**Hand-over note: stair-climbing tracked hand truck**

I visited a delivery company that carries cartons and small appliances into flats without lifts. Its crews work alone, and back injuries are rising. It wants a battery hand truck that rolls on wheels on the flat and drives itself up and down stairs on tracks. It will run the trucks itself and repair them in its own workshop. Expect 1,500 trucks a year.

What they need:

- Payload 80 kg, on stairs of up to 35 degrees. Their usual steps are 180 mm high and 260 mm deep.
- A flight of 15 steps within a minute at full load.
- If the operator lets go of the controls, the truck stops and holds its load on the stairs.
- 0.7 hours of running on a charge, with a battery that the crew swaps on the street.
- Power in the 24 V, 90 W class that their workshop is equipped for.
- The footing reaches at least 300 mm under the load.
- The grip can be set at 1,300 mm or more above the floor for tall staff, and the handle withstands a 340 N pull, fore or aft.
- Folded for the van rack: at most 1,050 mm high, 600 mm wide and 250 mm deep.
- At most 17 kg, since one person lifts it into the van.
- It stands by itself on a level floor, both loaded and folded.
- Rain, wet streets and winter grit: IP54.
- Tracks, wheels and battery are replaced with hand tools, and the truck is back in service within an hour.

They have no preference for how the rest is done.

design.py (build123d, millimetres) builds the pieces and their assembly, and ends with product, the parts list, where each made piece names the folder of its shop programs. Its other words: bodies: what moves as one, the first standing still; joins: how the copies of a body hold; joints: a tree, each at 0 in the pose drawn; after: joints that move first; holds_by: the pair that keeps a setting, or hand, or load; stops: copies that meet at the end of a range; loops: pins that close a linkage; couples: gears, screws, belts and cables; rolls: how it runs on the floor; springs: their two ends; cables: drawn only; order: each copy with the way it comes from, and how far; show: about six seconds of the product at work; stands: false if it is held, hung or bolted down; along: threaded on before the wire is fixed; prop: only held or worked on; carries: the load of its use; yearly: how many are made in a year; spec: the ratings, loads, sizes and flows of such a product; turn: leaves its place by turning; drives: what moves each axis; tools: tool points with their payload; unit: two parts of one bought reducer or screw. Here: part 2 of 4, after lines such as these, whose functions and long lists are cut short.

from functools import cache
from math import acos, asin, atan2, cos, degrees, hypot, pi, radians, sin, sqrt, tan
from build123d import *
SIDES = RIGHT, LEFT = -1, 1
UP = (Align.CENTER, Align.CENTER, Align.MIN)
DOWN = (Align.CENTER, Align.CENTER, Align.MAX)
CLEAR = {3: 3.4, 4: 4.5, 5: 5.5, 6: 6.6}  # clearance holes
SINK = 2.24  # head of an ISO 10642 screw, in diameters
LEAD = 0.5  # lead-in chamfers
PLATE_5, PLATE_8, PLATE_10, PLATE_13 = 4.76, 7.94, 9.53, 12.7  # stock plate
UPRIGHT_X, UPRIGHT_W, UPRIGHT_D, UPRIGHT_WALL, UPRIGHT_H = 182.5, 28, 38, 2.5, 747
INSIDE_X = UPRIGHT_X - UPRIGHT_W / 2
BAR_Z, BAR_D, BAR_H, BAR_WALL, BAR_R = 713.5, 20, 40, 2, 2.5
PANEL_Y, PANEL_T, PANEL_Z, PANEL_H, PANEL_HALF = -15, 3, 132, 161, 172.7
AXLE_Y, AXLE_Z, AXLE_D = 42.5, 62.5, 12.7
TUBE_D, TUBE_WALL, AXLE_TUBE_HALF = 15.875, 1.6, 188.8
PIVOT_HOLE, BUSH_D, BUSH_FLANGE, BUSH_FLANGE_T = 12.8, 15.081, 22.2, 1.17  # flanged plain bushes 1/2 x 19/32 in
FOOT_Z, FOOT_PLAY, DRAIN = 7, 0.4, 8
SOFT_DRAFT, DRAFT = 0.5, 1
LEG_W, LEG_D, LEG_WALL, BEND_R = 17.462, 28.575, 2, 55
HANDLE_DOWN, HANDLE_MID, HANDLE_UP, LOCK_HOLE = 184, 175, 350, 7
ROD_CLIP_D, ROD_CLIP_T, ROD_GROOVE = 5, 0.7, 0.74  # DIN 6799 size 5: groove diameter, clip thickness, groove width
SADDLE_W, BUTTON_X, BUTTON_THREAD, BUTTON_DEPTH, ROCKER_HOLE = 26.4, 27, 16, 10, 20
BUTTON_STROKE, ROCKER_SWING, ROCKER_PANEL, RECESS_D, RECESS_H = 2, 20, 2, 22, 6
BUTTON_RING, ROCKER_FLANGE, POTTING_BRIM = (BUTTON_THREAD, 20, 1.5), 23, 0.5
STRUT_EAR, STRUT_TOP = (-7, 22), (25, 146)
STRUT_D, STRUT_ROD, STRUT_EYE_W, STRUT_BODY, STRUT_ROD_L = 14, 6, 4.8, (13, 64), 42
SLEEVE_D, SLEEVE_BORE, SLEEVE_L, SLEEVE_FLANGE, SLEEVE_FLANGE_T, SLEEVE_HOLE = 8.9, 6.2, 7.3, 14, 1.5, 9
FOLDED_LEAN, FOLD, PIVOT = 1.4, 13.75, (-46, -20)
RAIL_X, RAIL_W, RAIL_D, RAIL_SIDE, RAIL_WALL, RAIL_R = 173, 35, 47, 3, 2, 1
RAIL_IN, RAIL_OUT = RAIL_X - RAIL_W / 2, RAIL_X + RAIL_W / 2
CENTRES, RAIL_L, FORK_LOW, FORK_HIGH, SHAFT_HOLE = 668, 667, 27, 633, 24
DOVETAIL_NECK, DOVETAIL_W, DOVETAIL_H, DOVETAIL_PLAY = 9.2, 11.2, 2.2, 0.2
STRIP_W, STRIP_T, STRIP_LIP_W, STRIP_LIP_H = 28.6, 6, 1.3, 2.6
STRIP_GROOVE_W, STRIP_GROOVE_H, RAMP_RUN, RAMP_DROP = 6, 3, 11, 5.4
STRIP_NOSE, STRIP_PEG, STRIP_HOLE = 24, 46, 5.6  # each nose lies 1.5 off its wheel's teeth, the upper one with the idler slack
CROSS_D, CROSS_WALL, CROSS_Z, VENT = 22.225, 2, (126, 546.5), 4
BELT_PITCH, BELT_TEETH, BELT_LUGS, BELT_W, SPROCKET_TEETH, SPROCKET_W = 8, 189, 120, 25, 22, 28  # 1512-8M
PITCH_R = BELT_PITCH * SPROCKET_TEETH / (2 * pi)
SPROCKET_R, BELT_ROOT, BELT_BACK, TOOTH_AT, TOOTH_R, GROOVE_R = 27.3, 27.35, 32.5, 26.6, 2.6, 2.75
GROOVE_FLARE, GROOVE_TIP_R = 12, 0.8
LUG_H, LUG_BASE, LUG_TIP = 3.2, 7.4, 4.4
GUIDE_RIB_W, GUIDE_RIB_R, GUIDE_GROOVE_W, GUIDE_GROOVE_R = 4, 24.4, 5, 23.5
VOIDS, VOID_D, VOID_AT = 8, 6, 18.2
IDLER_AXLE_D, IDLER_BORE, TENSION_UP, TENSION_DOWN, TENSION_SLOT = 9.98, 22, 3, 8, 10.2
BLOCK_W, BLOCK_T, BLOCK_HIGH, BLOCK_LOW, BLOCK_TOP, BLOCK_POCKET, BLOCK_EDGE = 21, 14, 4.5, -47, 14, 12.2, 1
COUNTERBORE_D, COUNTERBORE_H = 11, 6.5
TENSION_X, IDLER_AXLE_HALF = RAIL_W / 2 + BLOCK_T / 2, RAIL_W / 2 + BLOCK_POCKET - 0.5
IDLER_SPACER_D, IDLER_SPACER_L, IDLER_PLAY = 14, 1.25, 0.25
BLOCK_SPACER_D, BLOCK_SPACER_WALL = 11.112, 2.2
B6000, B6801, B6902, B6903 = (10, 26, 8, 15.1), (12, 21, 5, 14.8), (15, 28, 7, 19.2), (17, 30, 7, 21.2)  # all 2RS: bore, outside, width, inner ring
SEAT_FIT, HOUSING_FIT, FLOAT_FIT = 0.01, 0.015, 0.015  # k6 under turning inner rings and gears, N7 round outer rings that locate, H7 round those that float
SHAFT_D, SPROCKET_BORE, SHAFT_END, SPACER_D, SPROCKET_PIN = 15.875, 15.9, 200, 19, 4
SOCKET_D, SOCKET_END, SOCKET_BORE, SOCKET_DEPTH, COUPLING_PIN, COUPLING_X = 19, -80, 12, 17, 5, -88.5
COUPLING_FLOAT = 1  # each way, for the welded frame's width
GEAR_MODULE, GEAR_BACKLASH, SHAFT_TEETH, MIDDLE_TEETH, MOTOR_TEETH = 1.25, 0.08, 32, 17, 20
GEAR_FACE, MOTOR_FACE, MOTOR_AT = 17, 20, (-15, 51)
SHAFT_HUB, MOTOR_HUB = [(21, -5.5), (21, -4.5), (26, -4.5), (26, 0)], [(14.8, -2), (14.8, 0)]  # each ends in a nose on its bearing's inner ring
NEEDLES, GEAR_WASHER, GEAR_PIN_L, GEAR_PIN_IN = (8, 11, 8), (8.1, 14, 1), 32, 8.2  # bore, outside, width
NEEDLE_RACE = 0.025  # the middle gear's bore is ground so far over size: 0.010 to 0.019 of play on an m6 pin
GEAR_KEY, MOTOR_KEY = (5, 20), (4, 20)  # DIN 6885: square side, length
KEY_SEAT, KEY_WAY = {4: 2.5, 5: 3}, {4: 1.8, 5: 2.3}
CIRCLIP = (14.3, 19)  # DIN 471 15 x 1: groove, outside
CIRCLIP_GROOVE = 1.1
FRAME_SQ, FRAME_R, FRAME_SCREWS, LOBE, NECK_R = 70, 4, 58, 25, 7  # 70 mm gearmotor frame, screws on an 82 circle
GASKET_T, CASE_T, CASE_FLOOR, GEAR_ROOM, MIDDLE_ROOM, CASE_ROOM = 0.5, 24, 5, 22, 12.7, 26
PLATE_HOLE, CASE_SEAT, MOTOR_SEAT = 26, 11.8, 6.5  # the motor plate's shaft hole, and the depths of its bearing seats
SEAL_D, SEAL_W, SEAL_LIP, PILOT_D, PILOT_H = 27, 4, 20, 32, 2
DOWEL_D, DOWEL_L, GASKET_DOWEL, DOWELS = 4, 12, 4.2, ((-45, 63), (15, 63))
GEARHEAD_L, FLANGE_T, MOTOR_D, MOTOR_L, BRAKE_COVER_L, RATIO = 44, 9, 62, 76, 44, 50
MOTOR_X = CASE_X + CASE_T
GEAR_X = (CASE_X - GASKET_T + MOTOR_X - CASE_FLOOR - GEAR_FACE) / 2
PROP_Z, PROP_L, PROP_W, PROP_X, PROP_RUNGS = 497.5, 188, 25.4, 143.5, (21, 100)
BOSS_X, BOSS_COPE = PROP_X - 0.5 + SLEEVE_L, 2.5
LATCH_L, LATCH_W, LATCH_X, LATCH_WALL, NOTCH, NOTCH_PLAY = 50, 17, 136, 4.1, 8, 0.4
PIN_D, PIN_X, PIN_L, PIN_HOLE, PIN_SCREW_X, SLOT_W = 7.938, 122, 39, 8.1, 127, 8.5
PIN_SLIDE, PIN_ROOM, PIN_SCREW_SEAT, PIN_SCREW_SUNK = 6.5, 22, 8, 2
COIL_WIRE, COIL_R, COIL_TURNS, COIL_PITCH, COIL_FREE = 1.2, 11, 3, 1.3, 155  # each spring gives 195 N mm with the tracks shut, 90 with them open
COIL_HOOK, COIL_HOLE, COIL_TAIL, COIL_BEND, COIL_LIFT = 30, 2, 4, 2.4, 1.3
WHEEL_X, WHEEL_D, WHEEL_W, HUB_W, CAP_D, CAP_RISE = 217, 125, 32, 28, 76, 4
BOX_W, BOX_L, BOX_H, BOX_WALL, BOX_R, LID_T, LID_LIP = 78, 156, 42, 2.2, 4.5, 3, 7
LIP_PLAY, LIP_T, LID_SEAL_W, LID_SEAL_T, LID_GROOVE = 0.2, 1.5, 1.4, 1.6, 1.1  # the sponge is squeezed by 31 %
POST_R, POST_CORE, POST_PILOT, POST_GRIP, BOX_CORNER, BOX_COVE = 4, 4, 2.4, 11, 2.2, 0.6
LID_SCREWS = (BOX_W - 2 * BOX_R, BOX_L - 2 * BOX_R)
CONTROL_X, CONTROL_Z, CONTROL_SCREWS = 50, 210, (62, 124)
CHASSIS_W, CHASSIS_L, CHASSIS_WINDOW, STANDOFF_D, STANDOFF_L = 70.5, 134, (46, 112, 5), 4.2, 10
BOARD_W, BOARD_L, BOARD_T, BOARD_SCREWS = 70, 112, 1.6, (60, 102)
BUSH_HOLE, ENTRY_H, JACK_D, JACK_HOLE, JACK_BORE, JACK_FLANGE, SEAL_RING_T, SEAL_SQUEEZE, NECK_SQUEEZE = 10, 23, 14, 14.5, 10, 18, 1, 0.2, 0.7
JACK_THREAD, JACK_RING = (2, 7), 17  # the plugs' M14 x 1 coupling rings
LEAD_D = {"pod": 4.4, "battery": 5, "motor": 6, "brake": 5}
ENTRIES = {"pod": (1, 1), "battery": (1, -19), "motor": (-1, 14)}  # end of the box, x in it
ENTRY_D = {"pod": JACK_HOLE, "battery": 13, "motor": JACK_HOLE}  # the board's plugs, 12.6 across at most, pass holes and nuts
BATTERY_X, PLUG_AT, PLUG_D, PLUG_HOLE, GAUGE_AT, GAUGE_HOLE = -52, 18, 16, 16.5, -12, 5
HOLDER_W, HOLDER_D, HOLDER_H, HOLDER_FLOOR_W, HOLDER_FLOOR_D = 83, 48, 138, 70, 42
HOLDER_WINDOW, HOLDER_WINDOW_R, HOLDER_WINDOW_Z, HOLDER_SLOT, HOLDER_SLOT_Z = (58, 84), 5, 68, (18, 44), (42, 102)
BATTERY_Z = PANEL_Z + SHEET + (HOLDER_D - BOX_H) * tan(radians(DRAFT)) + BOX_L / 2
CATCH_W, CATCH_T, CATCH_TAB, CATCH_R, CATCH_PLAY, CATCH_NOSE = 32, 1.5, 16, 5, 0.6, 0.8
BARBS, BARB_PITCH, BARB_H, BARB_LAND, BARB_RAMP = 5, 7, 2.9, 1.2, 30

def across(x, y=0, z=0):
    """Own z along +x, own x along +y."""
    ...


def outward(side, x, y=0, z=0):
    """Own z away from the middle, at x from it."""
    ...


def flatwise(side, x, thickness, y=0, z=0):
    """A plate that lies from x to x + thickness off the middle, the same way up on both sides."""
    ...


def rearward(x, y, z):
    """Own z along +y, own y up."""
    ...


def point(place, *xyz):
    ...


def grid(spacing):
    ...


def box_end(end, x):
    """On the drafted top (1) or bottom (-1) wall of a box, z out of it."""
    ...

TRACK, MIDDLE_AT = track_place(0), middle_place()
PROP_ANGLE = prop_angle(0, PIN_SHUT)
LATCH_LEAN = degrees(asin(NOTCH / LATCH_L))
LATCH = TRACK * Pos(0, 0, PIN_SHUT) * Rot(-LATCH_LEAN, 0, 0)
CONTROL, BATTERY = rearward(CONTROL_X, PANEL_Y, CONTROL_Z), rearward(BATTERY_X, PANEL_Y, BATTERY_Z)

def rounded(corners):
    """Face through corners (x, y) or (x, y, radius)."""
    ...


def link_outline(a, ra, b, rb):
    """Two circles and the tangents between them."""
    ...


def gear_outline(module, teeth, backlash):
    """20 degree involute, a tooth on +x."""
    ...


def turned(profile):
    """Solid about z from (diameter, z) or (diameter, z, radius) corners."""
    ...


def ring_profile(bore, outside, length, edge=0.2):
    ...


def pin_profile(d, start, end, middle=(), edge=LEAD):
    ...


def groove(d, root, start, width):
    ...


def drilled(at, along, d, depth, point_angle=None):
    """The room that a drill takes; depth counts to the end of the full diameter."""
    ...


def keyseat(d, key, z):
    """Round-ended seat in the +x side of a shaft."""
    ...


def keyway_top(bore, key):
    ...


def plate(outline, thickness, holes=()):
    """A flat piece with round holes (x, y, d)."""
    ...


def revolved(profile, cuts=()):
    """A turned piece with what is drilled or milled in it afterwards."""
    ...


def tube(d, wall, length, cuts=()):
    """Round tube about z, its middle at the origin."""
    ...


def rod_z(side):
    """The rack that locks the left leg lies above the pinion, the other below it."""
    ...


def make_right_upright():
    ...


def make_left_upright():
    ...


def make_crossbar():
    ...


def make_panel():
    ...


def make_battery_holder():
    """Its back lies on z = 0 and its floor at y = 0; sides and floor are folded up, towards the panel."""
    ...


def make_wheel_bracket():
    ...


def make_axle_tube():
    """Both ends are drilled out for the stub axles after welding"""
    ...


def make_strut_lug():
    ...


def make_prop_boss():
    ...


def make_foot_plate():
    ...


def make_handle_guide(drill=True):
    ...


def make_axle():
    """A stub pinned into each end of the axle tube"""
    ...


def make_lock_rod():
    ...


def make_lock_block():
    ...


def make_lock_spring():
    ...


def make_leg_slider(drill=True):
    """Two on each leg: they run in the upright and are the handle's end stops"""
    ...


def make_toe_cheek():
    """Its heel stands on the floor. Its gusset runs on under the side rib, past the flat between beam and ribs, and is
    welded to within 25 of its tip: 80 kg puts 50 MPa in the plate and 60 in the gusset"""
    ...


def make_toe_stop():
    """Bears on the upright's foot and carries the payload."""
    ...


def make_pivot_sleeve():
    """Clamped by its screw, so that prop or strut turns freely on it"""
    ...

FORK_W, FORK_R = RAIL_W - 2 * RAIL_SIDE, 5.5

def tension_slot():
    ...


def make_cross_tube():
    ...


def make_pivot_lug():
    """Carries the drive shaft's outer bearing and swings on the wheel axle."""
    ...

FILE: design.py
def strip_section():
    neck, deep = DOVETAIL_NECK / 2 - DOVETAIL_PLAY, DOVETAIL_H - DOVETAIL_PLAY
    half = [(neck + deep * (DOVETAIL_W - DOVETAIL_NECK) / 2 / DOVETAIL_H, -deep), (neck, 0), (STRIP_W / 2, 0), (STRIP_W / 2, STRIP_T + STRIP_LIP_H),
            (STRIP_W / 2 - STRIP_LIP_W, STRIP_T + STRIP_LIP_H), (STRIP_W / 2 - STRIP_LIP_W, STRIP_T), (STRIP_GROOVE_W / 2, STRIP_T), (STRIP_GROOVE_W / 2, STRIP_T - STRIP_GROOVE_H)]
    return rounded([*half, *((-x, y) for x, y in half[::-1])])


STRIP_ENDS = (STRIP_NOSE, CENTRES - TENSION_DOWN - STRIP_NOSE)
RAMP_LENGTH = RAMP_RUN * (RAMP_DROP + STRIP_LIP_H) / RAMP_DROP  # up to the top of the lips


def make_wear_strip():
    """The belt's teeth slide on it where the steps press, its lips keep the belt on the rail, and the bare guide rib runs free in its groove.
    Between wheel and strip a step's edge presses the belt in by 5 mm, so each end is a ramp of 26 degrees that begins below the teeth.
    It lies in the rail's dovetail, free to grow upwards; a screw's head, below the groove, pegs its lower end"""
    nose, top = STRIP_T - RAMP_DROP, STRIP_T + STRIP_LIP_H
    with BuildPart() as strip:
        extrude(Pos(0, 0, STRIP_ENDS[0]) * strip_section(), STRIP_ENDS[1] - STRIP_ENDS[0])
        with BuildSketch(Plane.YZ):
            for end, inwards in zip(STRIP_ENDS, (1, -1)):
                add(rounded([(nose, end), (top, end), (top, end + inwards * RAMP_LENGTH)]))
        extrude(amount=STRIP_W, both=True, mode=Mode.SUBTRACT)
        add(drilled((0, STRIP_T, STRIP_PEG), (0, -1, 0), STRIP_HOLE, STRIP_T + DOVETAIL_H), mode=Mode.SUBTRACT)
    return strip.part


def on_belt(s, r):
    """The place at s along the pitch line and r from the wheels' centres, its y pointing outwards."""
    lap = CENTRES + pi * PITCH_R
    back, s = s < lap, s % lap
    turn = max(s - CENTRES, 0) / PITCH_R
    x, y = r * cos(turn), min(s, CENTRES) + r * sin(turn)
    return Location((x, y), degrees(turn) - 90) if back else Location((-x, CENTRES - y), degrees(turn) + 90)


def belt_outline():
    with BuildSketch() as outline:
        with Locations((0, CENTRES / 2)):
            SlotCenterToCenter(CENTRES, 2 * BELT_BACK, rotation=90)
        with Locations([on_belt((k + 0.5) * BELT_PITCH * BELT_TEETH / BELT_LUGS, BELT_BACK) for k in range(BELT_LUGS)]):
            Polygon((-LUG_BASE / 2, -0.5), (LUG_BASE / 2, -0.5), (LUG_TIP / 2, LUG_H), (-LUG_TIP / 2, LUG_H), align=None)
    return outline.sketch


def belt_opening():
    """What lies within the belt's teeth."""
    with BuildSketch() as opening:
        with Locations((0, CENTRES / 2)):
            SlotCenterToCenter(CENTRES, 2 * BELT_ROOT, rotation=90)
        with Locations([on_belt(k * BELT_PITCH, TOOTH_AT) for k in range(BELT_TEETH)]):
            Circle(TOOTH_R, mode=Mode.SUBTRACT)
    return opening.sketch


def make_track_belt():
    """A 1512-8M timing belt with a lugged back, which a belt maker cures round on a toothed drum with the cord wound on. It pulls with 340 N,
    and its nylon-faced teeth slide on the wear strip with a friction of 0.2 or less. Cord and facing aren't drawn"""
    with BuildPart() as belt:
        extrude(belt_outline(), BELT_W / 2, both=True)
        extrude(belt_opening(), BELT_W / 2, both=True, mode=Mode.SUBTRACT)
        with BuildSketch(), Locations((0, CENTRES / 2)):  # guide rib between the teeth
            SlotCenterToCenter(CENTRES, 2 * PITCH_R, rotation=90)
            SlotCenterToCenter(CENTRES, 2 * GUIDE_RIB_R, rotation=90, mode=Mode.SUBTRACT)
        extrude(amount=GUIDE_RIB_W / 2, both=True)
    return belt.part


def tooth_gap():
    """A round floor and flared flanks, open towards +x."""
    flare = radians(GROOVE_FLARE)
    x, y = TOOTH_AT - GROOVE_R * sin(flare), GROOVE_R * cos(flare)
    mouth = y + (PITCH_R - x) * tan(flare)
    with BuildSketch() as gap:
        with BuildLine():
            Polyline((x, y), (PITCH_R, mouth), (PITCH_R, -mouth), (x, -y))
            ThreePointArc((x, -y), (TOOTH_AT - GROOVE_R, 0), (x, y))
        make_face()
    return gap.sketch


@cache
def toothed_section():
    """Extruded 8M pulley stock, for sprockets and idlers."""
    with BuildSketch() as section:
        Circle(SPROCKET_R)
        with PolarLocations(0, SPROCKET_TEETH):
            add(tooth_gap(), mode=Mode.SUBTRACT)
        fillet(section.vertices().filter_by(lambda v: hypot(v.X, v.Y) > SPROCKET_R - 0.01), GROOVE_TIP_R)
        with PolarLocations(VOID_AT, VOIDS, 180 / VOIDS):
            Circle(VOID_D / 2, mode=Mode.SUBTRACT)
    return section.sketch


def toothed_wheel(bore):
    """The bore is given as a profile of (diameter, z) from face to face."""
    half = SPROCKET_W / 2
    with BuildPart() as wheel:
        extrude(toothed_section(), half, both=True)
        add(turned([(2 * r, s * GUIDE_GROOVE_W / 2) for r, s in ((GUIDE_GROOVE_R, -1), (BELT_BACK, -1), (BELT_BACK, 1), (GUIDE_GROOVE_R, 1))]), mode=Mode.SUBTRACT)
        add(turned([(0, -half), *bore, (0, half)]), mode=Mode.SUBTRACT)
    return wheel.part


def chamfered_bore(d, start, end):
    return [(d + 2 * LEAD, start), (d, start + LEAD), (d, end - LEAD), (d + 2 * LEAD, end)]


def make_sprocket():
    """Pinned to its shaft through the floor of the guide groove"""
    with BuildPart() as sprocket:
        add(toothed_wheel(chamfered_bore(SPROCKET_BORE, -SPROCKET_W / 2, SPROCKET_W / 2)))
        add(drilled((-SPROCKET_R, 0, 0), (1, 0, 0), SPROCKET_PIN, 2 * SPROCKET_R), mode=Mode.SUBTRACT)
    return sprocket.part


IDLER_BEARING_X = FORK_W / 2 - IDLER_PLAY - IDLER_SPACER_L - B6000[2]
IDLER_SEAT = [(IDLER_BORE, IDLER_BEARING_X), (B6000[1] - HOUSING_FIT, IDLER_BEARING_X), (B6000[1] - HOUSING_FIT, SPROCKET_W / 2 - LEAD), (B6000[1] + 2 * LEAD, SPROCKET_W / 2)]


def make_idler():
    return toothed_wheel([*((d, -z) for d, z in IDLER_SEAT[::-1]), *IDLER_SEAT])


IDLER_AXLE_PROFILE = pin_profile(IDLER_AXLE_D, -IDLER_AXLE_HALF, IDLER_AXLE_HALF)


def make_idler_axle():
    """The tension screws draw it up by two M5 cross holes"""
    return revolved(IDLER_AXLE_PROFILE, [drilled((0, -10, s * TENSION_X), (0, 1, 0), 5, 20) for s in SIDES])


IDLER_SPACER = ring_profile(B6000[0] + 0.2, IDLER_SPACER_D, IDLER_SPACER_L)
SHAFT_SPACER = ring_profile(B6902[0] + 0.1, SPACER_D, RAIL_W / 2 - SPROCKET_W / 2)


def make_idler_spacer():
    return revolved(IDLER_SPACER)


def make_shaft_spacer():
    return revolved(SHAFT_SPACER)


BLOCK_SPACER_L = FORK_W - 0.2


def make_block_spacer():
    """Inside the rail, so that the blocks' screw doesn't crush it"""
    return tube(BLOCK_SPACER_D, BLOCK_SPACER_WALL, BLOCK_SPACER_L)


def block_outline():
    with BuildSketch() as outline:
        with Locations((0, (BLOCK_HIGH + BLOCK_LOW) / 2)):
            SlotCenterToCenter(BLOCK_HIGH - BLOCK_LOW, BLOCK_W, rotation=90)
        with Locations((0, BLOCK_TOP)):  # seat for the tension screw's head
            Rectangle(BLOCK_W, BLOCK_W, align=(Align.CENTER, Align.MIN), mode=Mode.SUBTRACT)
    return outline.sketch


def tension_block(outer):
    """z = 0 lies on the rail. One M6 screw passes the outer block and the rail, into the inner block."""
    with BuildPart() as block:
        extrude(block_outline(), BLOCK_T)
        fillet(block.edges().group_by(Axis.Z)[-1], BLOCK_EDGE)
        extrude(tension_slot(), BLOCK_POCKET, mode=Mode.SUBTRACT)  # room for the axle's end
        add(drilled((0, BLOCK_TOP, BLOCK_T / 2), (0, -1, 0), CLEAR[5], BLOCK_TOP), mode=Mode.SUBTRACT)
        add(drilled((0, BLOCK_LOW, 0), (0, 0, 1), CLEAR[6] if outer else 6, BLOCK_T), mode=Mode.SUBTRACT)
        if outer:
            add(drilled((0, BLOCK_LOW, BLOCK_T), (0, 0, -1), COUNTERBORE_D, COUNTERBORE_H), mode=Mode.SUBTRACT)
    return block.part


def make_outer_tension_block():
    return tension_block(True)


def make_inner_tension_block():
    return tension_block(False)


# Drive

FRAME_HOLES = [(MOTOR_AT[0] + x, MOTOR_AT[1] + y) for x, y in grid((FRAME_SCREWS, FRAME_SCREWS))]


def case_outline():
    with BuildSketch() as outline:
        with Locations(MOTOR_AT):
            RectangleRounded(FRAME_SQ, FRAME_SQ, FRAME_R)
        add(link_outline((0, 0), LOBE, (MOTOR_AT[0] + FRAME_SQ / 2 - FRAME_R, MOTOR_AT[1] - FRAME_SQ / 2 + FRAME_R), FRAME_R))
        fillet(outline.vertices().filter_by(lambda v: abs(hypot(v.X, v.Y) - LOBE) < 0.01 and v.X < 0 < v.Y), NECK_R)
    return outline.sketch


GEAR_ROOMS = (((0, 0), GEAR_ROOM), (MOTOR_AT, CASE_ROOM), (MIDDLE_AT, MIDDLE_ROOM))
PLATE_SEATS = (((0, 0), B6903[1] + FLOAT_FIT, CASE_SEAT), (MOTOR_AT, B6801[1] + FLOAT_FIT, MOTOR_SEAT))
PLATE_PINS = (*((c, DOWEL_D, DOWEL_L / 2 + 0.5) for c in DOWELS), (MIDDLE_AT, NEEDLES[0], GEAR_PIN_IN))  # place, diameter, depth
PIN_DRILLED = 1.3  # below the pins' ends


def case_room():
    with BuildSketch() as room:
        for at, r in GEAR_ROOMS:
            with Locations(at):
                Circle(r)
    return room.sketch


def make_motor_plate():
    """Welded to the right rail; it closes the gear case and carries a bearing or pin for each gear. Seats and pin holes
    are blind, so that no tool meets the rail"""
    with BuildPart() as piece:
        add(plate(case_outline(), PLATE_13, [(0, 0, PLATE_HOLE), *((*c, 5) for c in FRAME_HOLES)]))
        for at, d, depth in PLATE_SEATS:
            add(drilled((*at, PLATE_13), (0, 0, -1), d, depth), mode=Mode.SUBTRACT)
        for at, d, depth in PLATE_PINS:
            add(drilled((*at, PLATE_13), (0, 0, -1), d, depth + PIN_DRILLED, 118), mode=Mode.SUBTRACT)
    return piece.part


def make_case_gasket():
    with BuildSketch() as outline:
        add(case_outline())
        add(case_room(), mode=Mode.SUBTRACT)
    return plate(outline.sketch, GASKET_T, [*((*c, CLEAR[5]) for c in FRAME_HOLES), *((*c, GASKET_DOWEL) for c in DOWELS)])


DOWEL_HOLE, DOWEL_DEPTH, GEAR_PIN_HOLE = DOWEL_D + 0.1, 7, NEEDLES[0] + 0.03


def make_gear_case():
    with BuildPart() as case:
        add(plate(case_outline(), CASE_T, [(0, 0, SEAL_LIP), (*MOTOR_AT, PILOT_D), (*MIDDLE_AT, GEAR_PIN_HOLE), *((*c, CLEAR[5]) for c in FRAME_HOLES)]))
        extrude(case_room(), CASE_T - CASE_FLOOR, mode=Mode.SUBTRACT)  # inside
        Cylinder(SEAL_D / 2, CASE_T - CASE_FLOOR + SEAL_W, align=UP, mode=Mode.SUBTRACT)
        for c in DOWELS:
            add(drilled((*c, 0), (0, 0, 1), DOWEL_HOLE, DOWEL_DEPTH, 118), mode=Mode.SUBTRACT)
    return case.part


# Teeth, face, bore
SHAFT_GEAR = (SHAFT_TEETH, GEAR_FACE, B6903[0], SHAFT_HUB, GEAR_KEY)
MIDDLE_GEAR = (MIDDLE_TEETH, GEAR_FACE, NEEDLES[1] + NEEDLE_RACE, [], None)
MOTOR_GEAR = (MOTOR_TEETH, MOTOR_FACE, B6801[0], MOTOR_HUB, MOTOR_KEY)


def spur_gear(teeth, face, bore, hub, key):
    low = hub[0][1] if hub else 0
    with BuildPart() as gear:
        extrude(gear_outline(GEAR_MODULE, teeth, GEAR_BACKLASH), face)
        if hub:
            add(turned([(0, low), *hub, (0, 0)]))
        add(turned([(0, low), *chamfered_bore(bore, low, face), (0, face)]), mode=Mode.SUBTRACT)
        if key:
            with Locations((0, 0, low)):
                Box(keyway_top(bore, key), key[0], face - low, align=(Align.MIN, Align.CENTER, Align.MIN), mode=Mode.SUBTRACT)
    return gear.part


def make_shaft_gear():
    """Keyed and driven on; its key bears 76 MPa on a climb with 80 kg."""
    return spur_gear(*SHAFT_GEAR)


def make_middle_gear():
    """Runs on two needle cages in its ground bore."""
    return spur_gear(*MIDDLE_GEAR)


def make_motor_gear():
    """Keyed and driven on, between the gearhead's bearing and one in the motor plate. On a climb with 80 kg its key bears 87 MPa, and that bearing 600 N at most."""
    return spur_gear(*MOTOR_GEAR)


CASE_BEARING_X, MOTOR_BEARING_X = GEAR_X + SHAFT_HUB[0][1] - B6903[2], GEAR_X + MOTOR_HUB[0][1] - B6801[2]

GEAR_KEY_X, MOTOR_KEY_X = GEAR_X + (SHAFT_HUB[0][1] + GEAR_FACE) / 2, GEAR_X + (MOTOR_HUB[0][1] + MOTOR_FACE) / 2

# Both shafts are drawn with z as the truck's x. Each is located by its bearing in the pivot lug alone
SEAT_15, SEAT_17, CIRCLIP_X = B6902[0] + SEAT_FIT, B6903[0] + SEAT_FIT, RAIL_OUT + B6902[2]
SPROCKET_IN, SPROCKET_OUT = RAIL_X - SPROCKET_W / 2, RAIL_X + SPROCKET_W / 2
OUTER_SEAT = [(SHAFT_D, SPROCKET_OUT - 0.7), (SEAT_15, SPROCKET_OUT - 0.2), (SEAT_15, SHAFT_END - LEAD), (SEAT_15 - 2 * LEAD, SHAFT_END)]
OUTER_END = [*OUTER_SEAT[:2], *groove(SEAT_15, CIRCLIP[0], CIRCLIP_X, CIRCLIP_GROOVE), *OUTER_SEAT[2:], (0, SHAFT_END)]
SPIGOT_D, SPIGOT_END, SPIGOT_ROOT = SOCKET_BORE - 0.04, SOCKET_END - SOCKET_DEPTH, SOCKET_END + COUPLING_FLOAT
STUB_SEATS = [(SHAFT_D, -SPROCKET_IN), (SEAT_17, 1.5 - SPROCKET_IN), (SEAT_17, GEAR_X + GEAR_FACE), (SOCKET_D, GEAR_X + GEAR_FACE)]
SOCKET_NOSE, SOCKET_DRILLED = [(SOCKET_D, SOCKET_END - 1), (SOCKET_D - 1, SOCKET_END)], SOCKET_DEPTH + 2
SPIGOT = [(SPIGOT_D - 2 * LEAD, SPIGOT_END), (SPIGOT_D, SPIGOT_END + LEAD), (SPIGOT_D, SPIGOT_ROOT), (SHAFT_D - 2 * LEAD, SPIGOT_ROOT), (SHAFT_D, SPIGOT_ROOT + LEAD)]
COUPLING_SLOT = (COUPLING_PIN, COUPLING_PIN + 2 * COUPLING_FLOAT)


def make_stub_shaft():
    profile = [*((d, -z) for d, z in OUTER_END[::-1]), *STUB_SEATS, *SOCKET_NOSE, (0, SOCKET_END)]
    return revolved(profile, [
        drilled((0, 0, SOCKET_END), (0, 0, -1), SOCKET_BORE, SOCKET_DRILLED, 118),
        drilled((-SOCKET_D, 0, COUPLING_X), (1, 0, 0), COUPLING_PIN, 2 * SOCKET_D),
        drilled((-SHAFT_D, 0, -RAIL_X), (1, 0, 0), SPROCKET_PIN, 2 * SHAFT_D), keyseat(SEAT_17, GEAR_KEY, GEAR_KEY_X)])


def make_cross_shaft():
    """The coupling pin drives it by a short slot, so that only its own bearing locates it"""
    slot = extrude(Plane.ZY * Pos(COUPLING_X, 0) * SlotOverall(*COUPLING_SLOT[::-1]), SHAFT_D, both=True)
    return revolved([(0, SPIGOT_END), *SPIGOT, *OUTER_END], [slot, drilled((-SHAFT_D, 0, RAIL_X), (1, 0, 0), SPROCKET_PIN, 2 * SHAFT_D)])


# Prop and latch

def make_prop_plate():
    return plate(link_outline((0, 0), PROP_W / 2, (0, -PROP_L), PROP_W / 2), PLATE_5, [(0, 0, SLEEVE_HOLE), (0, -PROP_L, PIN_HOLE), (0, COIL_HOOK - PROP_L, COIL_HOLE)])


def make_prop_rung():
    """The welds close both ends; a hole in the underside vents it"""
    return tube(TUBE_D, TUBE_WALL, 2 * PROP_X, [drilled((0, -TUBE_D / 2, 0), (0, 1, 0), VENT, TUBE_D / 2)])


def make_latch_plate():
    return plate(link_outline((0, 0), LATCH_W / 2, (0, LATCH_L), LATCH_W / 2), PLATE_5, [(0, 0, PIN_HOLE), (0, LATCH_L, PIN_HOLE)])


def pin_slot():
    with BuildSketch() as slot, Locations((PIN_SCREW_X - PIN_SLIDE / 2, 0)):
        SlotCenterToCenter(PIN_SLIDE, CLEAR[4] + 0.3)
    return slot.sketch


def make_latch_rung():
    """Its ends are drilled out after welding. Each pin is slid out into its rail by a screw in a slot in the underside,
    and locked when that screw is drawn into the counterbore at the slot's end"""
    seats = [drilled((0, 0, s * LATCH_X), (0, 0, -s), PIN_HOLE, PIN_ROOM, 118) for s in SIDES]
    slots = [extrude(Plane(x_dir=(0, 0, s), z_dir=(1, 0, 0), origin=(0, 0, 0)) * pin_slot(), TUBE_D) for s in SIDES]
    sinks = [drilled((TUBE_D / 2, 0, s * PIN_SCREW_X), (-1, 0, 0), PIN_SCREW_SEAT, PIN_SCREW_SUNK) for s in SIDES]
    return tube(TUBE_D, LATCH_WALL, 2 * LATCH_X, [*seats, *slots, *sinks])


def make_latch_pin():
    return revolved(pin_profile(PIN_D, 0, PIN_L), [drilled((-PIN_D, 0, PIN_SCREW_X - PIN_X), (1, 0, 0), 4, 2 * PIN_D)])


# The latch springs lie round the lower pins, between prop and rails. Their x and y are the truck's y and z, and z = 0 is the prop's face.
COIL_HOOK_R = (PIN_D + COIL_WIRE) / 2
COIL_IN = PROP_ANGLE - 90 - degrees(asin(COIL_R / COIL_HOOK))  # headings of the legs
COIL_OUT = 90 + FOLDED_LEAN - LATCH_LEAN + degrees(asin((COIL_R + COIL_HOOK_R) / LATCH_L))
COIL_ANGLE = 360 * COIL_TURNS + COIL_OUT - COIL_IN
COIL_LEGS = (sqrt(COIL_HOOK**2 - COIL_R**2), sqrt(LATCH_L**2 - (COIL_R + COIL_HOOK_R) ** 2))


@cache
def coil_path():
    """From the tail in the prop plate, round the arbor, to the hook in front of the upper pin."""
    first, last, rise = Rot(0, 0, COIL_IN), Rot(0, 0, COIL_OUT), COIL_PITCH * COIL_ANGLE / 360
    top, (tail, arm) = COIL_LIFT + rise, COIL_LEGS
    with BuildLine() as path:
        add(first * FilletPolyline((-tail, -COIL_R, -COIL_TAIL), (-tail, -COIL_R, COIL_LIFT), (0, -COIL_R, COIL_LIFT), radius=COIL_BEND, mode=Mode.PRIVATE))
        add(Rot(0, 0, COIL_IN - 90) * Helix(COIL_PITCH, rise, COIL_R, (0, 0, COIL_LIFT), mode=Mode.PRIVATE))
        add(last * Line((0, -COIL_R, top), (arm, -COIL_R, top), mode=Mode.PRIVATE))
        add(last * TangentArc((arm, -COIL_R, top), (arm + COIL_HOOK_R, -COIL_R - COIL_HOOK_R, top), tangent=(1, 0, 0), mode=Mode.PRIVATE))
    return path.wire()


def make_latch_spring(side):
    """Throws the latch back into its notches: 4 N at the upper rung frees it when open, 8 N when shut"""
    path = coil_path()
    with BuildPart() as spring:
        with BuildSketch(Plane(path @ 0, z_dir=path % 0)):
            Circle(COIL_WIRE / 2)
        sweep(path=path)
        if side == RIGHT:
            mirror(about=Plane.XY, mode=Mode.REPLACE)
    return spring.part


def make_right_latch_spring():
    return make_latch_spring(RIGHT)


def make_left_latch_spring():
    return make_latch_spring(LEFT)


# Boxes

def box_skin():
    with BuildPart() as skin:
        with BuildSketch(Plane.XY.offset(BOX_H)):
            RectangleRounded(BOX_W, BOX_L, BOX_R)
        extrude(amount=-BOX_H, taper=DRAFT)
    return skin.part


def box_mouth(inset=0):
    """The opening, with a screw post in each corner."""
    with BuildSketch() as mouth:
        Rectangle(BOX_W - 2 * (BOX_WALL + inset), BOX_L - 2 * (BOX_WALL + inset))
        with Locations([(x + POST_R * x / abs(x), y + POST_R * y / abs(y)) for x, y in grid(LID_SCREWS)]):
            RectangleRounded(4 * POST_R + 2 * inset, 4 * POST_R + 2 * inset, POST_R + inset, mode=Mode.SUBTRACT)
        walls = (BOX_W / 2 - BOX_WALL - inset, BOX_L / 2 - BOX_WALL - inset)
        fillet(mouth.vertices().filter_by(lambda v: abs(v.X) > walls[0] - 0.01 or abs(v.Y) > walls[1] - 0.01), BOX_CORNER - inset)
    return mouth.sketch


def box_room():
    with BuildPart() as room:
        extrude(Pos(0, 0, BOX_H) * box_mouth(), BOX_WALL - BOX_H, taper=DRAFT)
        fillet(room.edges().group_by(Axis.Z)[0], BOX_COVE)
    return room.part


@cache
def make_box():
    with BuildPart() as box:
        add(box_skin())
        add(box_room(), mode=Mode.SUBTRACT)
        for x, y in grid(LID_SCREWS):  # the posts are cored from below
            with Locations((x, y, 0)):
                Cone(POST_CORE / 2 + 0.3, POST_CORE / 2, BOX_H - POST_GRIP, align=UP, mode=Mode.SUBTRACT)
                Cone(POST_PILOT / 2 + 0.4, POST_PILOT / 2 - 0.05, BOX_H, align=UP, mode=Mode.SUBTRACT)
    return box.part


CONTROL_HOLES = [(box_end(*entry), ENTRY_D[name]) for name, entry in ENTRIES.items()] + [(Pos(x, y, 0) * Rot(180, 0, 0), CLEAR[4]) for x, y in grid(CONTROL_SCREWS)]
BATTERY_HOLES = [(box_end(1, PLUG_AT), PLUG_HOLE), (box_end(1, GAUGE_AT), GAUGE_HOLE)]


def drilled_box(holes):
    with BuildPart() as box:
        add(make_box())
        for place, d in holes:
            add(place * drilled((0, 0, 1), (0, 0, -1), d, BOX_WALL + 1.1), mode=Mode.SUBTRACT)
    return box.part


def make_controller_box():
    return drilled_box(CONTROL_HOLES)


def make_battery_box():
    return drilled_box(BATTERY_HOLES)


def seal_line():
    """A band round the box's mouth that passes inside the screws."""
    with BuildSketch() as band:
        add(box_mouth(LIP_PLAY - LID_SEAL_W))
        add(box_mouth(LIP_PLAY), mode=Mode.SUBTRACT)
    return band.sketch


def make_lid_seal():
    """Round sponge cord, tacked into the lid's groove and drawn square"""
    with BuildPart() as seal:
        extrude(seal_line(), -LID_SEAL_T)
    return seal.part


def lid_screw_seat(thickness):
    return turned([(0, 0), (3.2, 0), (3.2, thickness - 1.2), (5.6, thickness), (0, thickness)])


def make_box_lid():
    with BuildPart() as lid:
        with BuildSketch():
            RectangleRounded(BOX_W, BOX_L, BOX_R)
        extrude(amount=LID_T, taper=DRAFT)
        fillet(lid.edges().group_by(Axis.Z)[-1], 0.8)
        extrude(box_mouth(LIP_PLAY), -LID_LIP, taper=DRAFT)  # a lip that stiffens it against its seal
        extrude(box_mouth(LIP_PLAY + LIP_T), -LID_LIP, taper=-DRAFT, mode=Mode.SUBTRACT)
        extrude(seal_line(), LID_GROOVE, mode=Mode.SUBTRACT)
        for x, y in grid(LID_SCREWS):
            add(Pos(x, y) * lid_screw_seat(LID_T), mode=Mode.SUBTRACT)
    return lid.part


CATCH_Y = PANEL_Z + HOLDER_WINDOW_Z + HOLDER_WINDOW[1] / 2 - CATCH_PLAY - BATTERY_Z  # the barbs' face, from the lid's middle
CATCH_GAP, CATCH_SCREWS = HOLDER_D - BOX_H - LID_T, [c for c in grid(LID_SCREWS) if c[1] > 0]


def catch_bar(wall=0):
    with BuildSketch() as bar, Locations((0, LID_SCREWS[1] / 2)):
        SlotOverall(BOX_W - 2 * wall, 2 * (BOX_R - wall))
    return bar.sketch


def catch_trough():
    """The hollow of the catch's bar, with the two screws' holes in its floor."""
    with BuildPart() as trough:
        extrude(Pos(0, 0, CATCH_GAP + CATCH_T) * catch_bar(CATCH_T), -CATCH_GAP, taper=DRAFT)
        for x, y in CATCH_SCREWS:
            add(Pos(x, y, -CATCH_NOSE) * lid_screw_seat(CATCH_NOSE + CATCH_T))
    return trough.part


def make_battery_catch():
    """A clip under the two upper screws of the battery's lid, on which z = 0 lies. Its arm lies on the outside of the holder, and its barbs reach back
    through the window to the lid: past the holder's whole wall, 2.9 deep. A finger lifts its tab with 2 N, which strains the arm by 0.4 %"""
    root, tip, run = LID_SCREWS[1] / 2, CATCH_GAP - BARB_H, BARB_H / tan(radians(BARB_RAMP))
    with BuildPart() as catch:
        with BuildSketch(Plane.XY.offset(CATCH_GAP)) as arm:
            add(catch_bar())
            add(rounded([(-CATCH_W / 2, root), (-CATCH_W / 2, CATCH_Y - CATCH_TAB, CATCH_R), (CATCH_W / 2, CATCH_Y - CATCH_TAB, CATCH_R), (CATCH_W / 2, root)]))
            fillet(arm.vertices().filter_by(lambda v: abs(v.X) < CATCH_W and CATCH_Y < v.Y < root), CATCH_R)
        extrude(amount=CATCH_T, taper=DRAFT)
        extrude(Pos(0, 0, CATCH_GAP) * catch_bar(), -CATCH_GAP, taper=DRAFT)
        for x, y in CATCH_SCREWS:  # noses that sit in the lid's countersinks
            add(Pos(x, y) * turned([(0, -CATCH_NOSE), (5.6 - 2 * CATCH_NOSE, -CATCH_NOSE), (5.6, 0), (0, 0)]))
        add(catch_trough(), mode=Mode.SUBTRACT)
        with BuildSketch(Plane.XY.offset(CATCH_GAP)), Locations((0, CATCH_Y)), GridLocations(BARB_PITCH, 1, BARBS, 1):
            Rectangle(CATCH_T, BARB_LAND + run, align=(Align.CENTER, Align.MAX))
        extrude(amount=-BARB_H, taper=DRAFT)
        with BuildSketch(Plane.YZ):  # lead-in
            add(rounded([(CATCH_Y - BARB_LAND, tip), (CATCH_Y - BARB_LAND - run, CATCH_GAP), (CATCH_Y - BARB_LAND - run, tip)]))
        extrude(amount=CATCH_W, both=True, mode=Mode.SUBTRACT)
    return catch.part


def make_chassis_plate():
    """Takes the four panel screws and carries the board"""
    with BuildSketch() as outline:
        RectangleRounded(CHASSIS_W, CHASSIS_L, 2)
        RectangleRounded(*CHASSIS_WINDOW, mode=Mode.SUBTRACT)
    return plate(outline.sketch, PLATE_5, [*((*c, 4) for c in grid(CONTROL_SCREWS)), *((*c, STANDOFF_D) for c in grid(BOARD_SCREWS))])


def make_control_board():
    """Fuse, four-quadrant bridge with its current amplifiers, brake output and their controller"""
    outline = rounded([(x * BOARD_W / 2, y * BOARD_L / 2) for x, y in ((-1, -1), (1, -1), (1, 1), (-1, 1))])
    return plate(outline, BOARD_T, [(*c, 3.2) for c in grid(BOARD_SCREWS)])


# Bought parts

def shank(d, length):
    return [(0, -length), (0.8 * d, -length), (d, 0.1 * d - length)]


def with_socket(profile, flats, top, depth):
    with BuildPart() as screw:
        add(turned(profile))
        with BuildSketch(Plane.XY.offset(top)):
            RegularPolygon(flats / 2, 6, major_radius=False)
        extrude(amount=-depth, mode=Mode.SUBTRACT)
    return screw.part


def with_cross(profile, span, top, depth):
    with BuildPart() as screw:
        add(turned(profile))
        with Locations((0, 0, top)):
            for turn in (0, 90):
                Box(span, span / 5, depth, rotation=(0, 0, turn), align=DOWN, mode=Mode.SUBTRACT)
    return screw.part


def make_cap_screw(d, length):
    head, key = {3: (5.5, 2.5), 5: (8.5, 4), 6: (10, 5)}[d]
    return with_socket([*shank(d, length), (d, 0), (head, 0), (head, 0.9 * d), (head - 0.2 * d, d), (0, d)], key, d, 0.55 * d)


def make_pan_screw(d, length):
    head, high = {3: (5.6, 2.4), 6: (12, 4.6)}[d]
    return with_cross([*shank(d, length), (d, 0), (head, 0), (head, high, high / 2), (0, high)], head / 2, high, high / 2)


def make_button_screw(d, length):
    head, high, key = {3: (5.7, 1.65, 2), 4: (7.6, 2.2, 2.5), 5: (9.5, 2.75, 3), 6: (10.5, 3.3, 4)}[d]
    return with_socket([*shank(d, length), (d, 0), (head, 0), (head, high, 0.85 * high), (0, high)], key, high, 0.6 * high)


def make_countersunk_screw(d, length):
    return with_socket([*shank(d, length), (d, -(SINK - 1) * d / 2), (SINK * d, 0), (0, 0)], {3: 2, 4: 2.5}[d], 0, 0.44 * d)


def make_lid_screw():
    return with_cross([(0, -12), (1.5, -12), (3, -10), (3, -1.3), (5.6, 0), (0, 0)], 2.8, 0, 1.2)


def make_set_screw(length):
    return with_socket([*shank(4, length), (4, 0), (0, 0)], 2, 0, 1.5)


def make_ring(bore, outside, length):
    return revolved([(bore, 0), (outside, 0), (outside, length), (bore, length)])


def make_hex_nut(d, flats, high, dome=0):
    with BuildPart() as nut:
        with BuildSketch():
            RegularPolygon(flats / 2, 6, major_radius=False, rotation=30)
        extrude(amount=high)
        add(turned([(0, 0), (flats, 0), (1.2 * flats, high / 7), (1.2 * flats, high * 6 / 7), (flats, high), (0, high)]), mode=Mode.INTERSECT)
        if dome:
            add(turned([(0, high), (0.95 * flats, high), (0.95 * flats, dome, 0.47 * flats), (0, dome)]))
        Cylinder(d / 2, 0.6 * dome or high, align=UP, mode=Mode.SUBTRACT)
    return nut.part


def make_clip(bore, outside, thickness, mouth):
    """An E-clip, circlip or split washer, open towards +y."""
    with BuildPart() as clip:
        add(make_ring(bore, outside, thickness))
        Box(mouth, outside, thickness, align=(Align.CENTER, Align.MIN, Align.MIN), mode=Mode.SUBTRACT)
    return clip.part


def make_spring_pin(d, length):
    return revolved([(0.6 * d, -length / 2), *pin_profile(d, -length / 2, length / 2, edge=0.1 * d)[1:-1], (0.6 * d, length / 2)])


def make_key(key):
    with BuildPart() as piece:
        add(keyseat(2 * KEY_SEAT[key[0]], key, 0))
    return piece.part


def make_inner_ring(size):
    return make_ring(size[0], size[3], size[2])


def make_outer_ring(size):
    return revolved(ring_profile(size[3] + 0.1, size[1], size[2], 0.3))


def make_flanged_bush(overall):
    back, end = -BUSH_FLANGE_T, overall - BUSH_FLANGE_T
    return revolved([(PIVOT_HOLE, back), (BUSH_FLANGE, back), (BUSH_FLANGE, 0), (BUSH_D, 0), (BUSH_D, end - 0.3), (BUSH_D - 0.6, end), (PIVOT_HOLE, end)])


def make_wheel():
    seat = B6000[1] - HOUSING_FIT
    half = [(22, HUB_W / 2 - B6000[2]), (seat, HUB_W / 2 - B6000[2]), (seat, HUB_W / 2), (33, HUB_W / 2), (34, 3), (CAP_D + 2, 3), (CAP_D + 2, 15), (102, 15)]
    return revolved([*((d, -z) for d, z in half[::-1]), *half])


def make_tyre():
    """Crowned, with the mould's parting line round its middle."""
    half = [(102, WHEEL_W / 2 - 0.5), (WHEEL_D - 7, WHEEL_W / 2, 7), (WHEEL_D, 4, 20), (WHEEL_D, 0.6)]
    return revolved([*((c[0], -c[1], *c[2:]) for c in half), (WHEEL_D - 0.8, 0), *half[::-1]])


def make_wheel_cap():
    """Domed thread guard on a steel hub, which takes the nut's clamp; z = 0 is the bearing's face."""
    with BuildPart() as cap:
        with BuildSketch(Plane.XZ):
            with BuildLine():
                Polyline((20, 1.7), (8.5, 2.6), (8.5, 0.5), (7, 0.5), (7, CAP_RISE), (10, CAP_RISE))
                TangentArc((10, CAP_RISE), (CAP_D / 2, 0.5), tangent=(1, 0))
                Polyline((CAP_D / 2, 0.5), (CAP_D / 2, -1.5), (20, 1.7))
            make_face()
        revolve(axis=Axis.Z)
    return cap.part


def strut_end(profile):
    with BuildPart() as end:
        add(turned(profile))
        Cylinder(STRUT_D / 2, STRUT_EYE_W, rotation=(0, 90, 0))
        Cylinder(SLEEVE_HOLE / 2, STRUT_D, rotation=(0, 90, 0), mode=Mode.SUBTRACT)
    return end.part


def make_strut_tube():
    top, mouth = STRUT_BODY
    return strut_end([(0, 0), (4.6, 0), (4.6, 2 - top), (STRUT_D, -top), (STRUT_D, -mouth, 1), (STRUT_ROD + 0.1, -mouth), (STRUT_ROD + 0.1, -top - 8), (0, -top - 8)])


def make_strut_rod():
    return strut_end([(0, 0), (4.6, 0), (4.6, 8), (STRUT_ROD, 9), (STRUT_ROD, STRUT_ROD_L), (0, STRUT_ROD_L)])


# The gearmotor's pieces: z = 0 is the gearhead's mounting face. Its inner gears aren't drawn
MOTOR_FROM, MOTOR_TO = GEARHEAD_L + FLANGE_T, GEARHEAD_L + FLANGE_T + MOTOR_L
INPUT_FROM, SEAT_12 = 30.5, B6801[0] + SEAT_FIT


def motor_square():
    with BuildSketch() as square:
        RectangleRounded(FRAME_SQ, FRAME_SQ, FRAME_R)
        with Locations(grid((FRAME_SCREWS, FRAME_SCREWS))):
            Circle(CLEAR[5] / 2, mode=Mode.SUBTRACT)
    return square.sketch


def make_gearhead():
    with BuildPart() as head:
        extrude(motor_square(), GEARHEAD_L)
        chamfer(head.faces().sort_by(Axis.Z)[-1].outer_wire().edges(), LEAD)
        with Locations((0, 0, 12)):
            Cylinder(30, GEARHEAD_L, align=UP, mode=Mode.SUBTRACT)
        Cylinder(PILOT_D / 2 - 0.02, PILOT_H, align=DOWN)
        Cylinder(7.53, 24, mode=Mode.SUBTRACT)
    return head.part


def make_gearhead_output():
    """Shaft and planet carrier."""
    end, shoulder = MOTOR_BEARING_X - MOTOR_X, GEAR_X + MOTOR_FACE - MOTOR_X
    profile = [(0, end), (SEAT_12 - 2 * LEAD, end), (SEAT_12, end + LEAD), (SEAT_12, shoulder), (15, shoulder), (15, 12.1), (44, 12.1), (44, 30), (0, 30)]
    return revolved(profile, [keyseat(SEAT_12, MOTOR_KEY, MOTOR_KEY_X - MOTOR_X)])


def make_motor():
    with BuildPart() as motor:
        extrude(Pos(0, 0, GEARHEAD_L) * motor_square(), FLANGE_T)
        chamfer([e for face in motor.faces().filter_by(Plane.XY) for e in face.outer_wire().edges()], LEAD)
        add(turned([(0, MOTOR_FROM), (MOTOR_D, MOTOR_FROM), (MOTOR_D, MOTOR_TO - 10), (MOTOR_D - 1, MOTOR_TO - 10), (MOTOR_D - 1, MOTOR_TO), (0, MOTOR_TO)]))
        add(turned([(0, GEARHEAD_L), (8.06, GEARHEAD_L), (8.06, MOTOR_FROM), (43, MOTOR_FROM), (43, MOTOR_TO - 6), (8.06, MOTOR_TO - 6), (8.06, MOTOR_TO), (0, MOTOR_TO)]), mode=Mode.SUBTRACT)
    return motor.part


def make_motor_rotor():
    """Pinion shaft, armature, commutator and brake disc."""
    steps = [(8, 31), (8, MOTOR_FROM + 0.1), (14, MOTOR_FROM + 0.1), (14, MOTOR_FROM + 4), (42, MOTOR_FROM + 4), (42, MOTOR_TO - 24), (20, MOTOR_TO - 24), (20, MOTOR_TO - 6.1),
             (8, MOTOR_TO - 6.1), (8, MOTOR_TO + 2), (42, MOTOR_TO + 2), (42, MOTOR_TO + 6)]
    return revolved([(0, 31), *steps, (0, MOTOR_TO + 6)])


def make_motor_brake():
    return revolved([(44, MOTOR_TO), (54, MOTOR_TO), (54, MOTOR_TO + 32), (12, MOTOR_TO + 32), (12, MOTOR_TO + 6.2), (44, MOTOR_TO + 6.2)])


def make_brake_cover():
    end = MOTOR_TO + BRAKE_COVER_L
    with BuildPart() as cover:
        add(turned([(MOTOR_D - 1, MOTOR_TO - 6), (MOTOR_D + 1, MOTOR_TO - 6), (MOTOR_D + 1, end, 2), (0, end), (0, end - 1), (MOTOR_D - 1, end - 1)]))
        for turn in (-45, 45, 135, 225):  # screw heads
            add(Rot(0, 0, turn) * drilled((MOTOR_D / 2, 0, MOTOR_TO - 3), (1, 0, 0), 5, 2))
    return cover.part


def make_button_body():
    return revolved([(0, -20), (9, -20), (9, -16), (14, -16), (14, -8), (BUTTON_THREAD, -8), (BUTTON_THREAD, BUTTON_RING[2]), (18.5, BUTTON_RING[2]), (18.5, 4, 1), (14.1, 4), (14.1, -1 - BUTTON_STROKE), (0, -1 - BUTTON_STROKE)])


def make_button_cap():
    return revolved([(0, -1), (14, -1), (14, 8, 1.2), (0, 8)])


def make_rocker_body():
    body, seat = ROCKER_HOLE - 0.2, SEAL_RING_T - SEAL_SQUEEZE
    with BuildPart() as switch:
        add(turned([(0, -19), (12, -19), (12, -15), (body, -15), (body, seat), (ROCKER_FLANGE, seat), (ROCKER_FLANGE, 2.2, 1), (17.4, 2.2), (17.4, -9), (0, -9)]))
        with BuildSketch(Plane.XZ):  # snap wings
            Polygon((9, -ROCKER_PANEL), (9, -7), (body / 2 - 0.2, -7), (ROCKER_HOLE / 2 + 0.4, -ROCKER_PANEL), align=None)
            mirror(about=Plane.YZ)
        extrude(amount=2, both=True)
    return switch.part


def make_rocker():
    with BuildPart() as rocker:
        Sphere(8.6)
        with BuildSketch(Plane.YZ):
            Polygon((-9, -3), (9, -3), (9, 2), (0, 4), (-9, 6.5), align=None)
        extrude(amount=9, both=True, mode=Mode.INTERSECT)
    return rocker.part


def make_handle_bush():
    """Snap-in strain relief, closed on its lead; z = 0 lies on the wall."""
    lead = LEAD_D["pod"]
    return revolved([(lead, 2.5), (13, 2.5, 1), (13, 0), (BUSH_HOLE, 0), (BUSH_HOLE, -LEG_WALL), (BUSH_HOLE + 0.8, -LEG_WALL), (BUSH_HOLE - 1, -7), (lead, -7)])


def make_lead_seal():
    """Moulded on to the battery's lead, and tight in its hole; z = 0 lies on the wall."""
    lead, neck = LEAD_D["battery"], ENTRY_D["battery"] + 2 * NECK_SQUEEZE
    return revolved([(lead, 6), (7, 6), (9, 2.5), (18, 2.5, 1), (18, 0), (neck, 0), (neck, -BOX_WALL), (neck + 1, -BOX_WALL), (neck - 2, -7), (lead, -7)])


def make_lead_socket():
    """z = 0 is the underside of its flange."""
    top = JACK_THREAD[1]
    return revolved([(0, -13), (10, -13), (10, -9), (JACK_D, -9), (JACK_D, 0), (JACK_FLANGE, 0), (JACK_FLANGE, 1.5), (JACK_D, 1.5), (JACK_D, top), (JACK_BORE, top), (JACK_BORE, -3), (0, -3)])


def flutes(d, start, end):
    """The grip on a coupling ring."""
    return [Rot(0, 0, turn) * drilled((d / 2, 0, start), (0, 0, 1), 0.8, end - start) for turn in range(0, 360, 18)]


def make_lead_plug():
    """Its coupling ring screws on to the socket and takes the lead's pull; it is drawn as one with the plug"""
    nose, (low, top) = JACK_BORE - 0.1, JACK_THREAD
    return revolved([(0, -2.5), (nose - 1, -2.5), (nose, -2), (nose, top), (JACK_D, top), (JACK_D, low), (JACK_RING, low), (JACK_RING, top + 2), (13, top + 2.5), (13, 15, 1), (0, 15)],
                    flutes(JACK_RING, low, top + 3))


def make_blanking_plug():
    return revolved([(0, 1), (9.5, 1, 0.8), (9.5, 0), (LOCK_HOLE, 0), (LOCK_HOLE, -UPRIGHT_WALL), (LOCK_HOLE + 0.7, -UPRIGHT_WALL), (LOCK_HOLE - 0.5, -4.2), (5, -4.2), (5, 0), (0, 0)])


def make_cell_pack():
    """Fourteen 18650 cells along x with their strips, the protection board at one end, on a foam pad."""
    cell, length = 18.4, 65
    with BuildPart() as pack:
        with BuildSketch(Plane.YZ.offset(-length / 2 - 1.5)), Locations((0, cell + 1)), GridLocations(cell - 0.05, cell - 0.05, 7, 2):
            Circle(cell / 2)
        extrude(amount=length)
        with Locations((length / 2 - 1.5, 0, 4)):
            Box(3.5, 6 * cell, 30, align=(Align.MIN, Align.CENTER, Align.MIN))
        Box(length - 10, 6.5 * cell, 2, align=UP)
    return pack.part


def make_battery_socket():
    return revolved([(0, -11), (8, -11), (8, -7.5), (PLUG_D, -7.5), (PLUG_D, 0), (19, 0), (19, 1.5), (PLUG_D, 1.5), (PLUG_D, 8), (12.2, 8), (12.2, 2), (0, 2)])


def make_battery_plug():
    with BuildPart() as plug:
        add(turned([(0, 2.5), (12, 2.5), (12, 8), (PLUG_D, 8), (PLUG_D, 3), (18, 3), (18, 10), (14, 10.5), (14, 19), (10, 21), (10, 27), (5.2, 27), (5.2, 20), (0, 20)]))
        add(flutes(18, 3, 11), mode=Mode.SUBTRACT)
        for side in SIDES:  # ears of the cable clamp
            with Locations((side * 5.5, 0, 24)):
                Cylinder(2.2, 7, rotation=(90, 0, 0))
    return plug.part


def make_dust_cap():
    """Hangs by its ring on the socket; z = 0 lies on the socket's flange."""
    cup = Pos(34, 0, 8) * Rot(25, -20, 0)
    with BuildPart() as cap:
        add(make_ring(PLUG_D - 0.4, 20, 1.2))
        with BuildSketch(Plane.XZ):
            Polygon((9, 0), (17, 0), (28, 3), (28, 4.2), (17, 1.2), (9, 1.2), align=None)
        extrude(amount=2.5, both=True)
        add(cup * turned([(0, -3), (18, -3, 1), (18, 5), (0, 5)]))
        add(cup * drilled((0, 0, -1), (0, 0, 1), 14.5, 7), mode=Mode.SUBTRACT)
    return cap.part


def make_pad(width, length, thickness):
    with BuildPart() as pad:
        with BuildSketch():
            RectangleRounded(width, length, 2)
        extrude(amount=thickness)
    return pad.part


def make_charge_gauge():
    with BuildPart() as gauge:
        add(make_pad(40, 24, 0.8))
        with Locations((-8, 0, 0.8)):
            Box(17, 14, 1.5, align=UP)
        with Locations((11, 0, 0.8)), GridLocations(1, 4.5, 1, 4):
            Cylinder(1.1, 0.4, align=UP)
    return gauge.part


def meshed(at, turn, teeth, other_at, other_teeth):
    """How far a gear at other_at is turned, so that its gaps face the teeth of the first."""
    heading = degrees(atan2(other_at[1] - at[1], other_at[0] - at[0]))
    return heading + 180 + (180 + (heading - turn) * teeth) / other_teeth


MIDDLE_TURN = meshed((0, 0), 0, SHAFT_TEETH, MIDDLE_AT, MIDDLE_TEETH)
MIDDLE = TRACK * across(0, *MIDDLE_AT) * Rot(0, 0, MIDDLE_TURN)
OUTPUT = TRACK * across(0, *MOTOR_AT) * Rot(0, 0, meshed(MIDDLE_AT, MIDDLE_TURN, MIDDLE_TEETH, MOTOR_AT, MOTOR_TEETH))
SHAFT, IDLERS = TRACK * across(0), TRACK * Pos(0, 0, CENTRES)
IDLER_TURN = degrees(-CENTRES % BELT_PITCH / PITCH_R)
LOCK = rearward(0, 0, BAR_Z)

ON_SEAL = Pos(0, 0, SEAL_RING_T - SEAL_SQUEEZE)
PLUG_WALL, WALLS = BATTERY * box_end(1, PLUG_AT), {name: CONTROL * box_end(*at) for name, at in ENTRIES.items()}
PLUG, JACKS = PLUG_WALL * ON_SEAL, ("pod", "motor")
BEARING_X = HUB_W / 2 - B6000[2]
WASHER_T = 1.6


def rod_place(side):
    """Own z towards the leg that it locks, own x towards the pinion."""
    return Location(Plane((0, 0, rod_z(side)), (0, 0, -side), (side, 0, 0)))


def rail_place(side):
    return TRACK * Pos(side * RAIL_X, 0, 0)


def block_place(side, face):
    """On the rail's face that looks towards face."""
    return IDLERS * Location(Plane((side * RAIL_X + face * RAIL_W / 2, 0, 0), (0, face, 0), (face, 0, 0)))


def rung_place(z):
    return LATCH * across(0, 0, z) * Rot(0, 0, -40)


def coil_place(side):
    return across(side * (PROP_X + PLATE_5), *point(LATCH, 0, 0, 0)[1:])


if __name__ == "__main__":
    PAIRS = [(s, f) for s in SIDES for f in SIDES]
    foot, guide, boss, bracket, strut_lug = make_foot_plate(), make_handle_guide(), make_prop_boss(), make_wheel_bracket(), make_strut_lug()
    lock_rod, lock_block, lock_spring, slider = make_lock_rod(), make_lock_block(), make_lock_spring(), make_leg_slider()
    cheek, toe_stop, sleeve, strut_tube, strut_rod = make_toe_cheek(), make_toe_stop(), make_pivot_sleeve(), make_strut_tube(), make_strut_rod()
    cross_tube, pivot_lug, strip, belt = make_cross_tube(), make_pivot_lug(), make_wear_strip(), make_track_belt()
    sprocket, idler, idler_axle, idler_spacer, shaft_spacer = make_sprocket(), make_idler(), make_idler_axle(), make_idler_spacer(), make_shaft_spacer()
    outer_block, inner_block, lid = make_outer_tension_block(), make_inner_tension_block(), make_box_lid()
    prop_plate, prop_rung, latch_plate, latch_rung, latch_pin = make_prop_plate(), make_prop_rung(), make_latch_plate(), make_latch_rung(), make_latch_pin()
    wheel, tyre, wheel_cap, inner_6000, outer_6000 = make_wheel(), make_tyre(), make_wheel_cap(), make_inner_ring(B6000), make_outer_ring(B6000)
    set_screw, washer_6, button_body, button_cap = make_set_screw(4), make_ring(6.4, 12, WASHER_T), make_button_body(), make_button_cap()
    rod_clip, lid_screw, axle = make_clip(ROD_CLIP_D, 11, ROD_CLIP_T, 4.1), make_lid_screw(), make_axle()
    washer_5, socket, plug = make_ring(5.3, 10, 1), make_lead_socket(), make_lead_plug()

    assembly = Compound(children=[
        Pos(-UPRIGHT_X, 0, 0) * make_right_upright(),  # Right upright-1
        Pos(UPRIGHT_X, 0, 0) * make_left_upright(),  # Left upright-1
        Pos(0, 0, BAR_Z) * make_crossbar(),  # Crossbar-1
        Pos(0, PANEL_Y, PANEL_Z) * make_panel(),  # Panel-1
        Pos(BATTERY_X, PANEL_Y + HOLDER_D, PANEL_Z) * Rot(90, 0, 0) * make_battery_holder(),  # Battery holder-1
        *[across(s * UPRIGHT_X - PLATE_5 / 2, AXLE_Y, AXLE_Z) * bracket for s in SIDES],  # Wheel bracket
        across(0, AXLE_Y, AXLE_Z) * make_axle_tube(),  # Axle tube-1
        *[flatwise(s, INSIDE_X - PLATE_10, PLATE_10, *STRUT_TOP) * strut_lug for s in SIDES],  # Strut lug
        *[outward(s, BOSS_X, 0, PROP_Z) * boss for s in SIDES],  # Prop boss
        *[Pos(s * UPRIGHT_X, 0, FOOT_Z) * foot for s in SIDES],  # Foot plate
        *[Pos(s * UPRIGHT_X, 0, UPRIGHT_H) * guide for s in SIDES],  # Handle guide
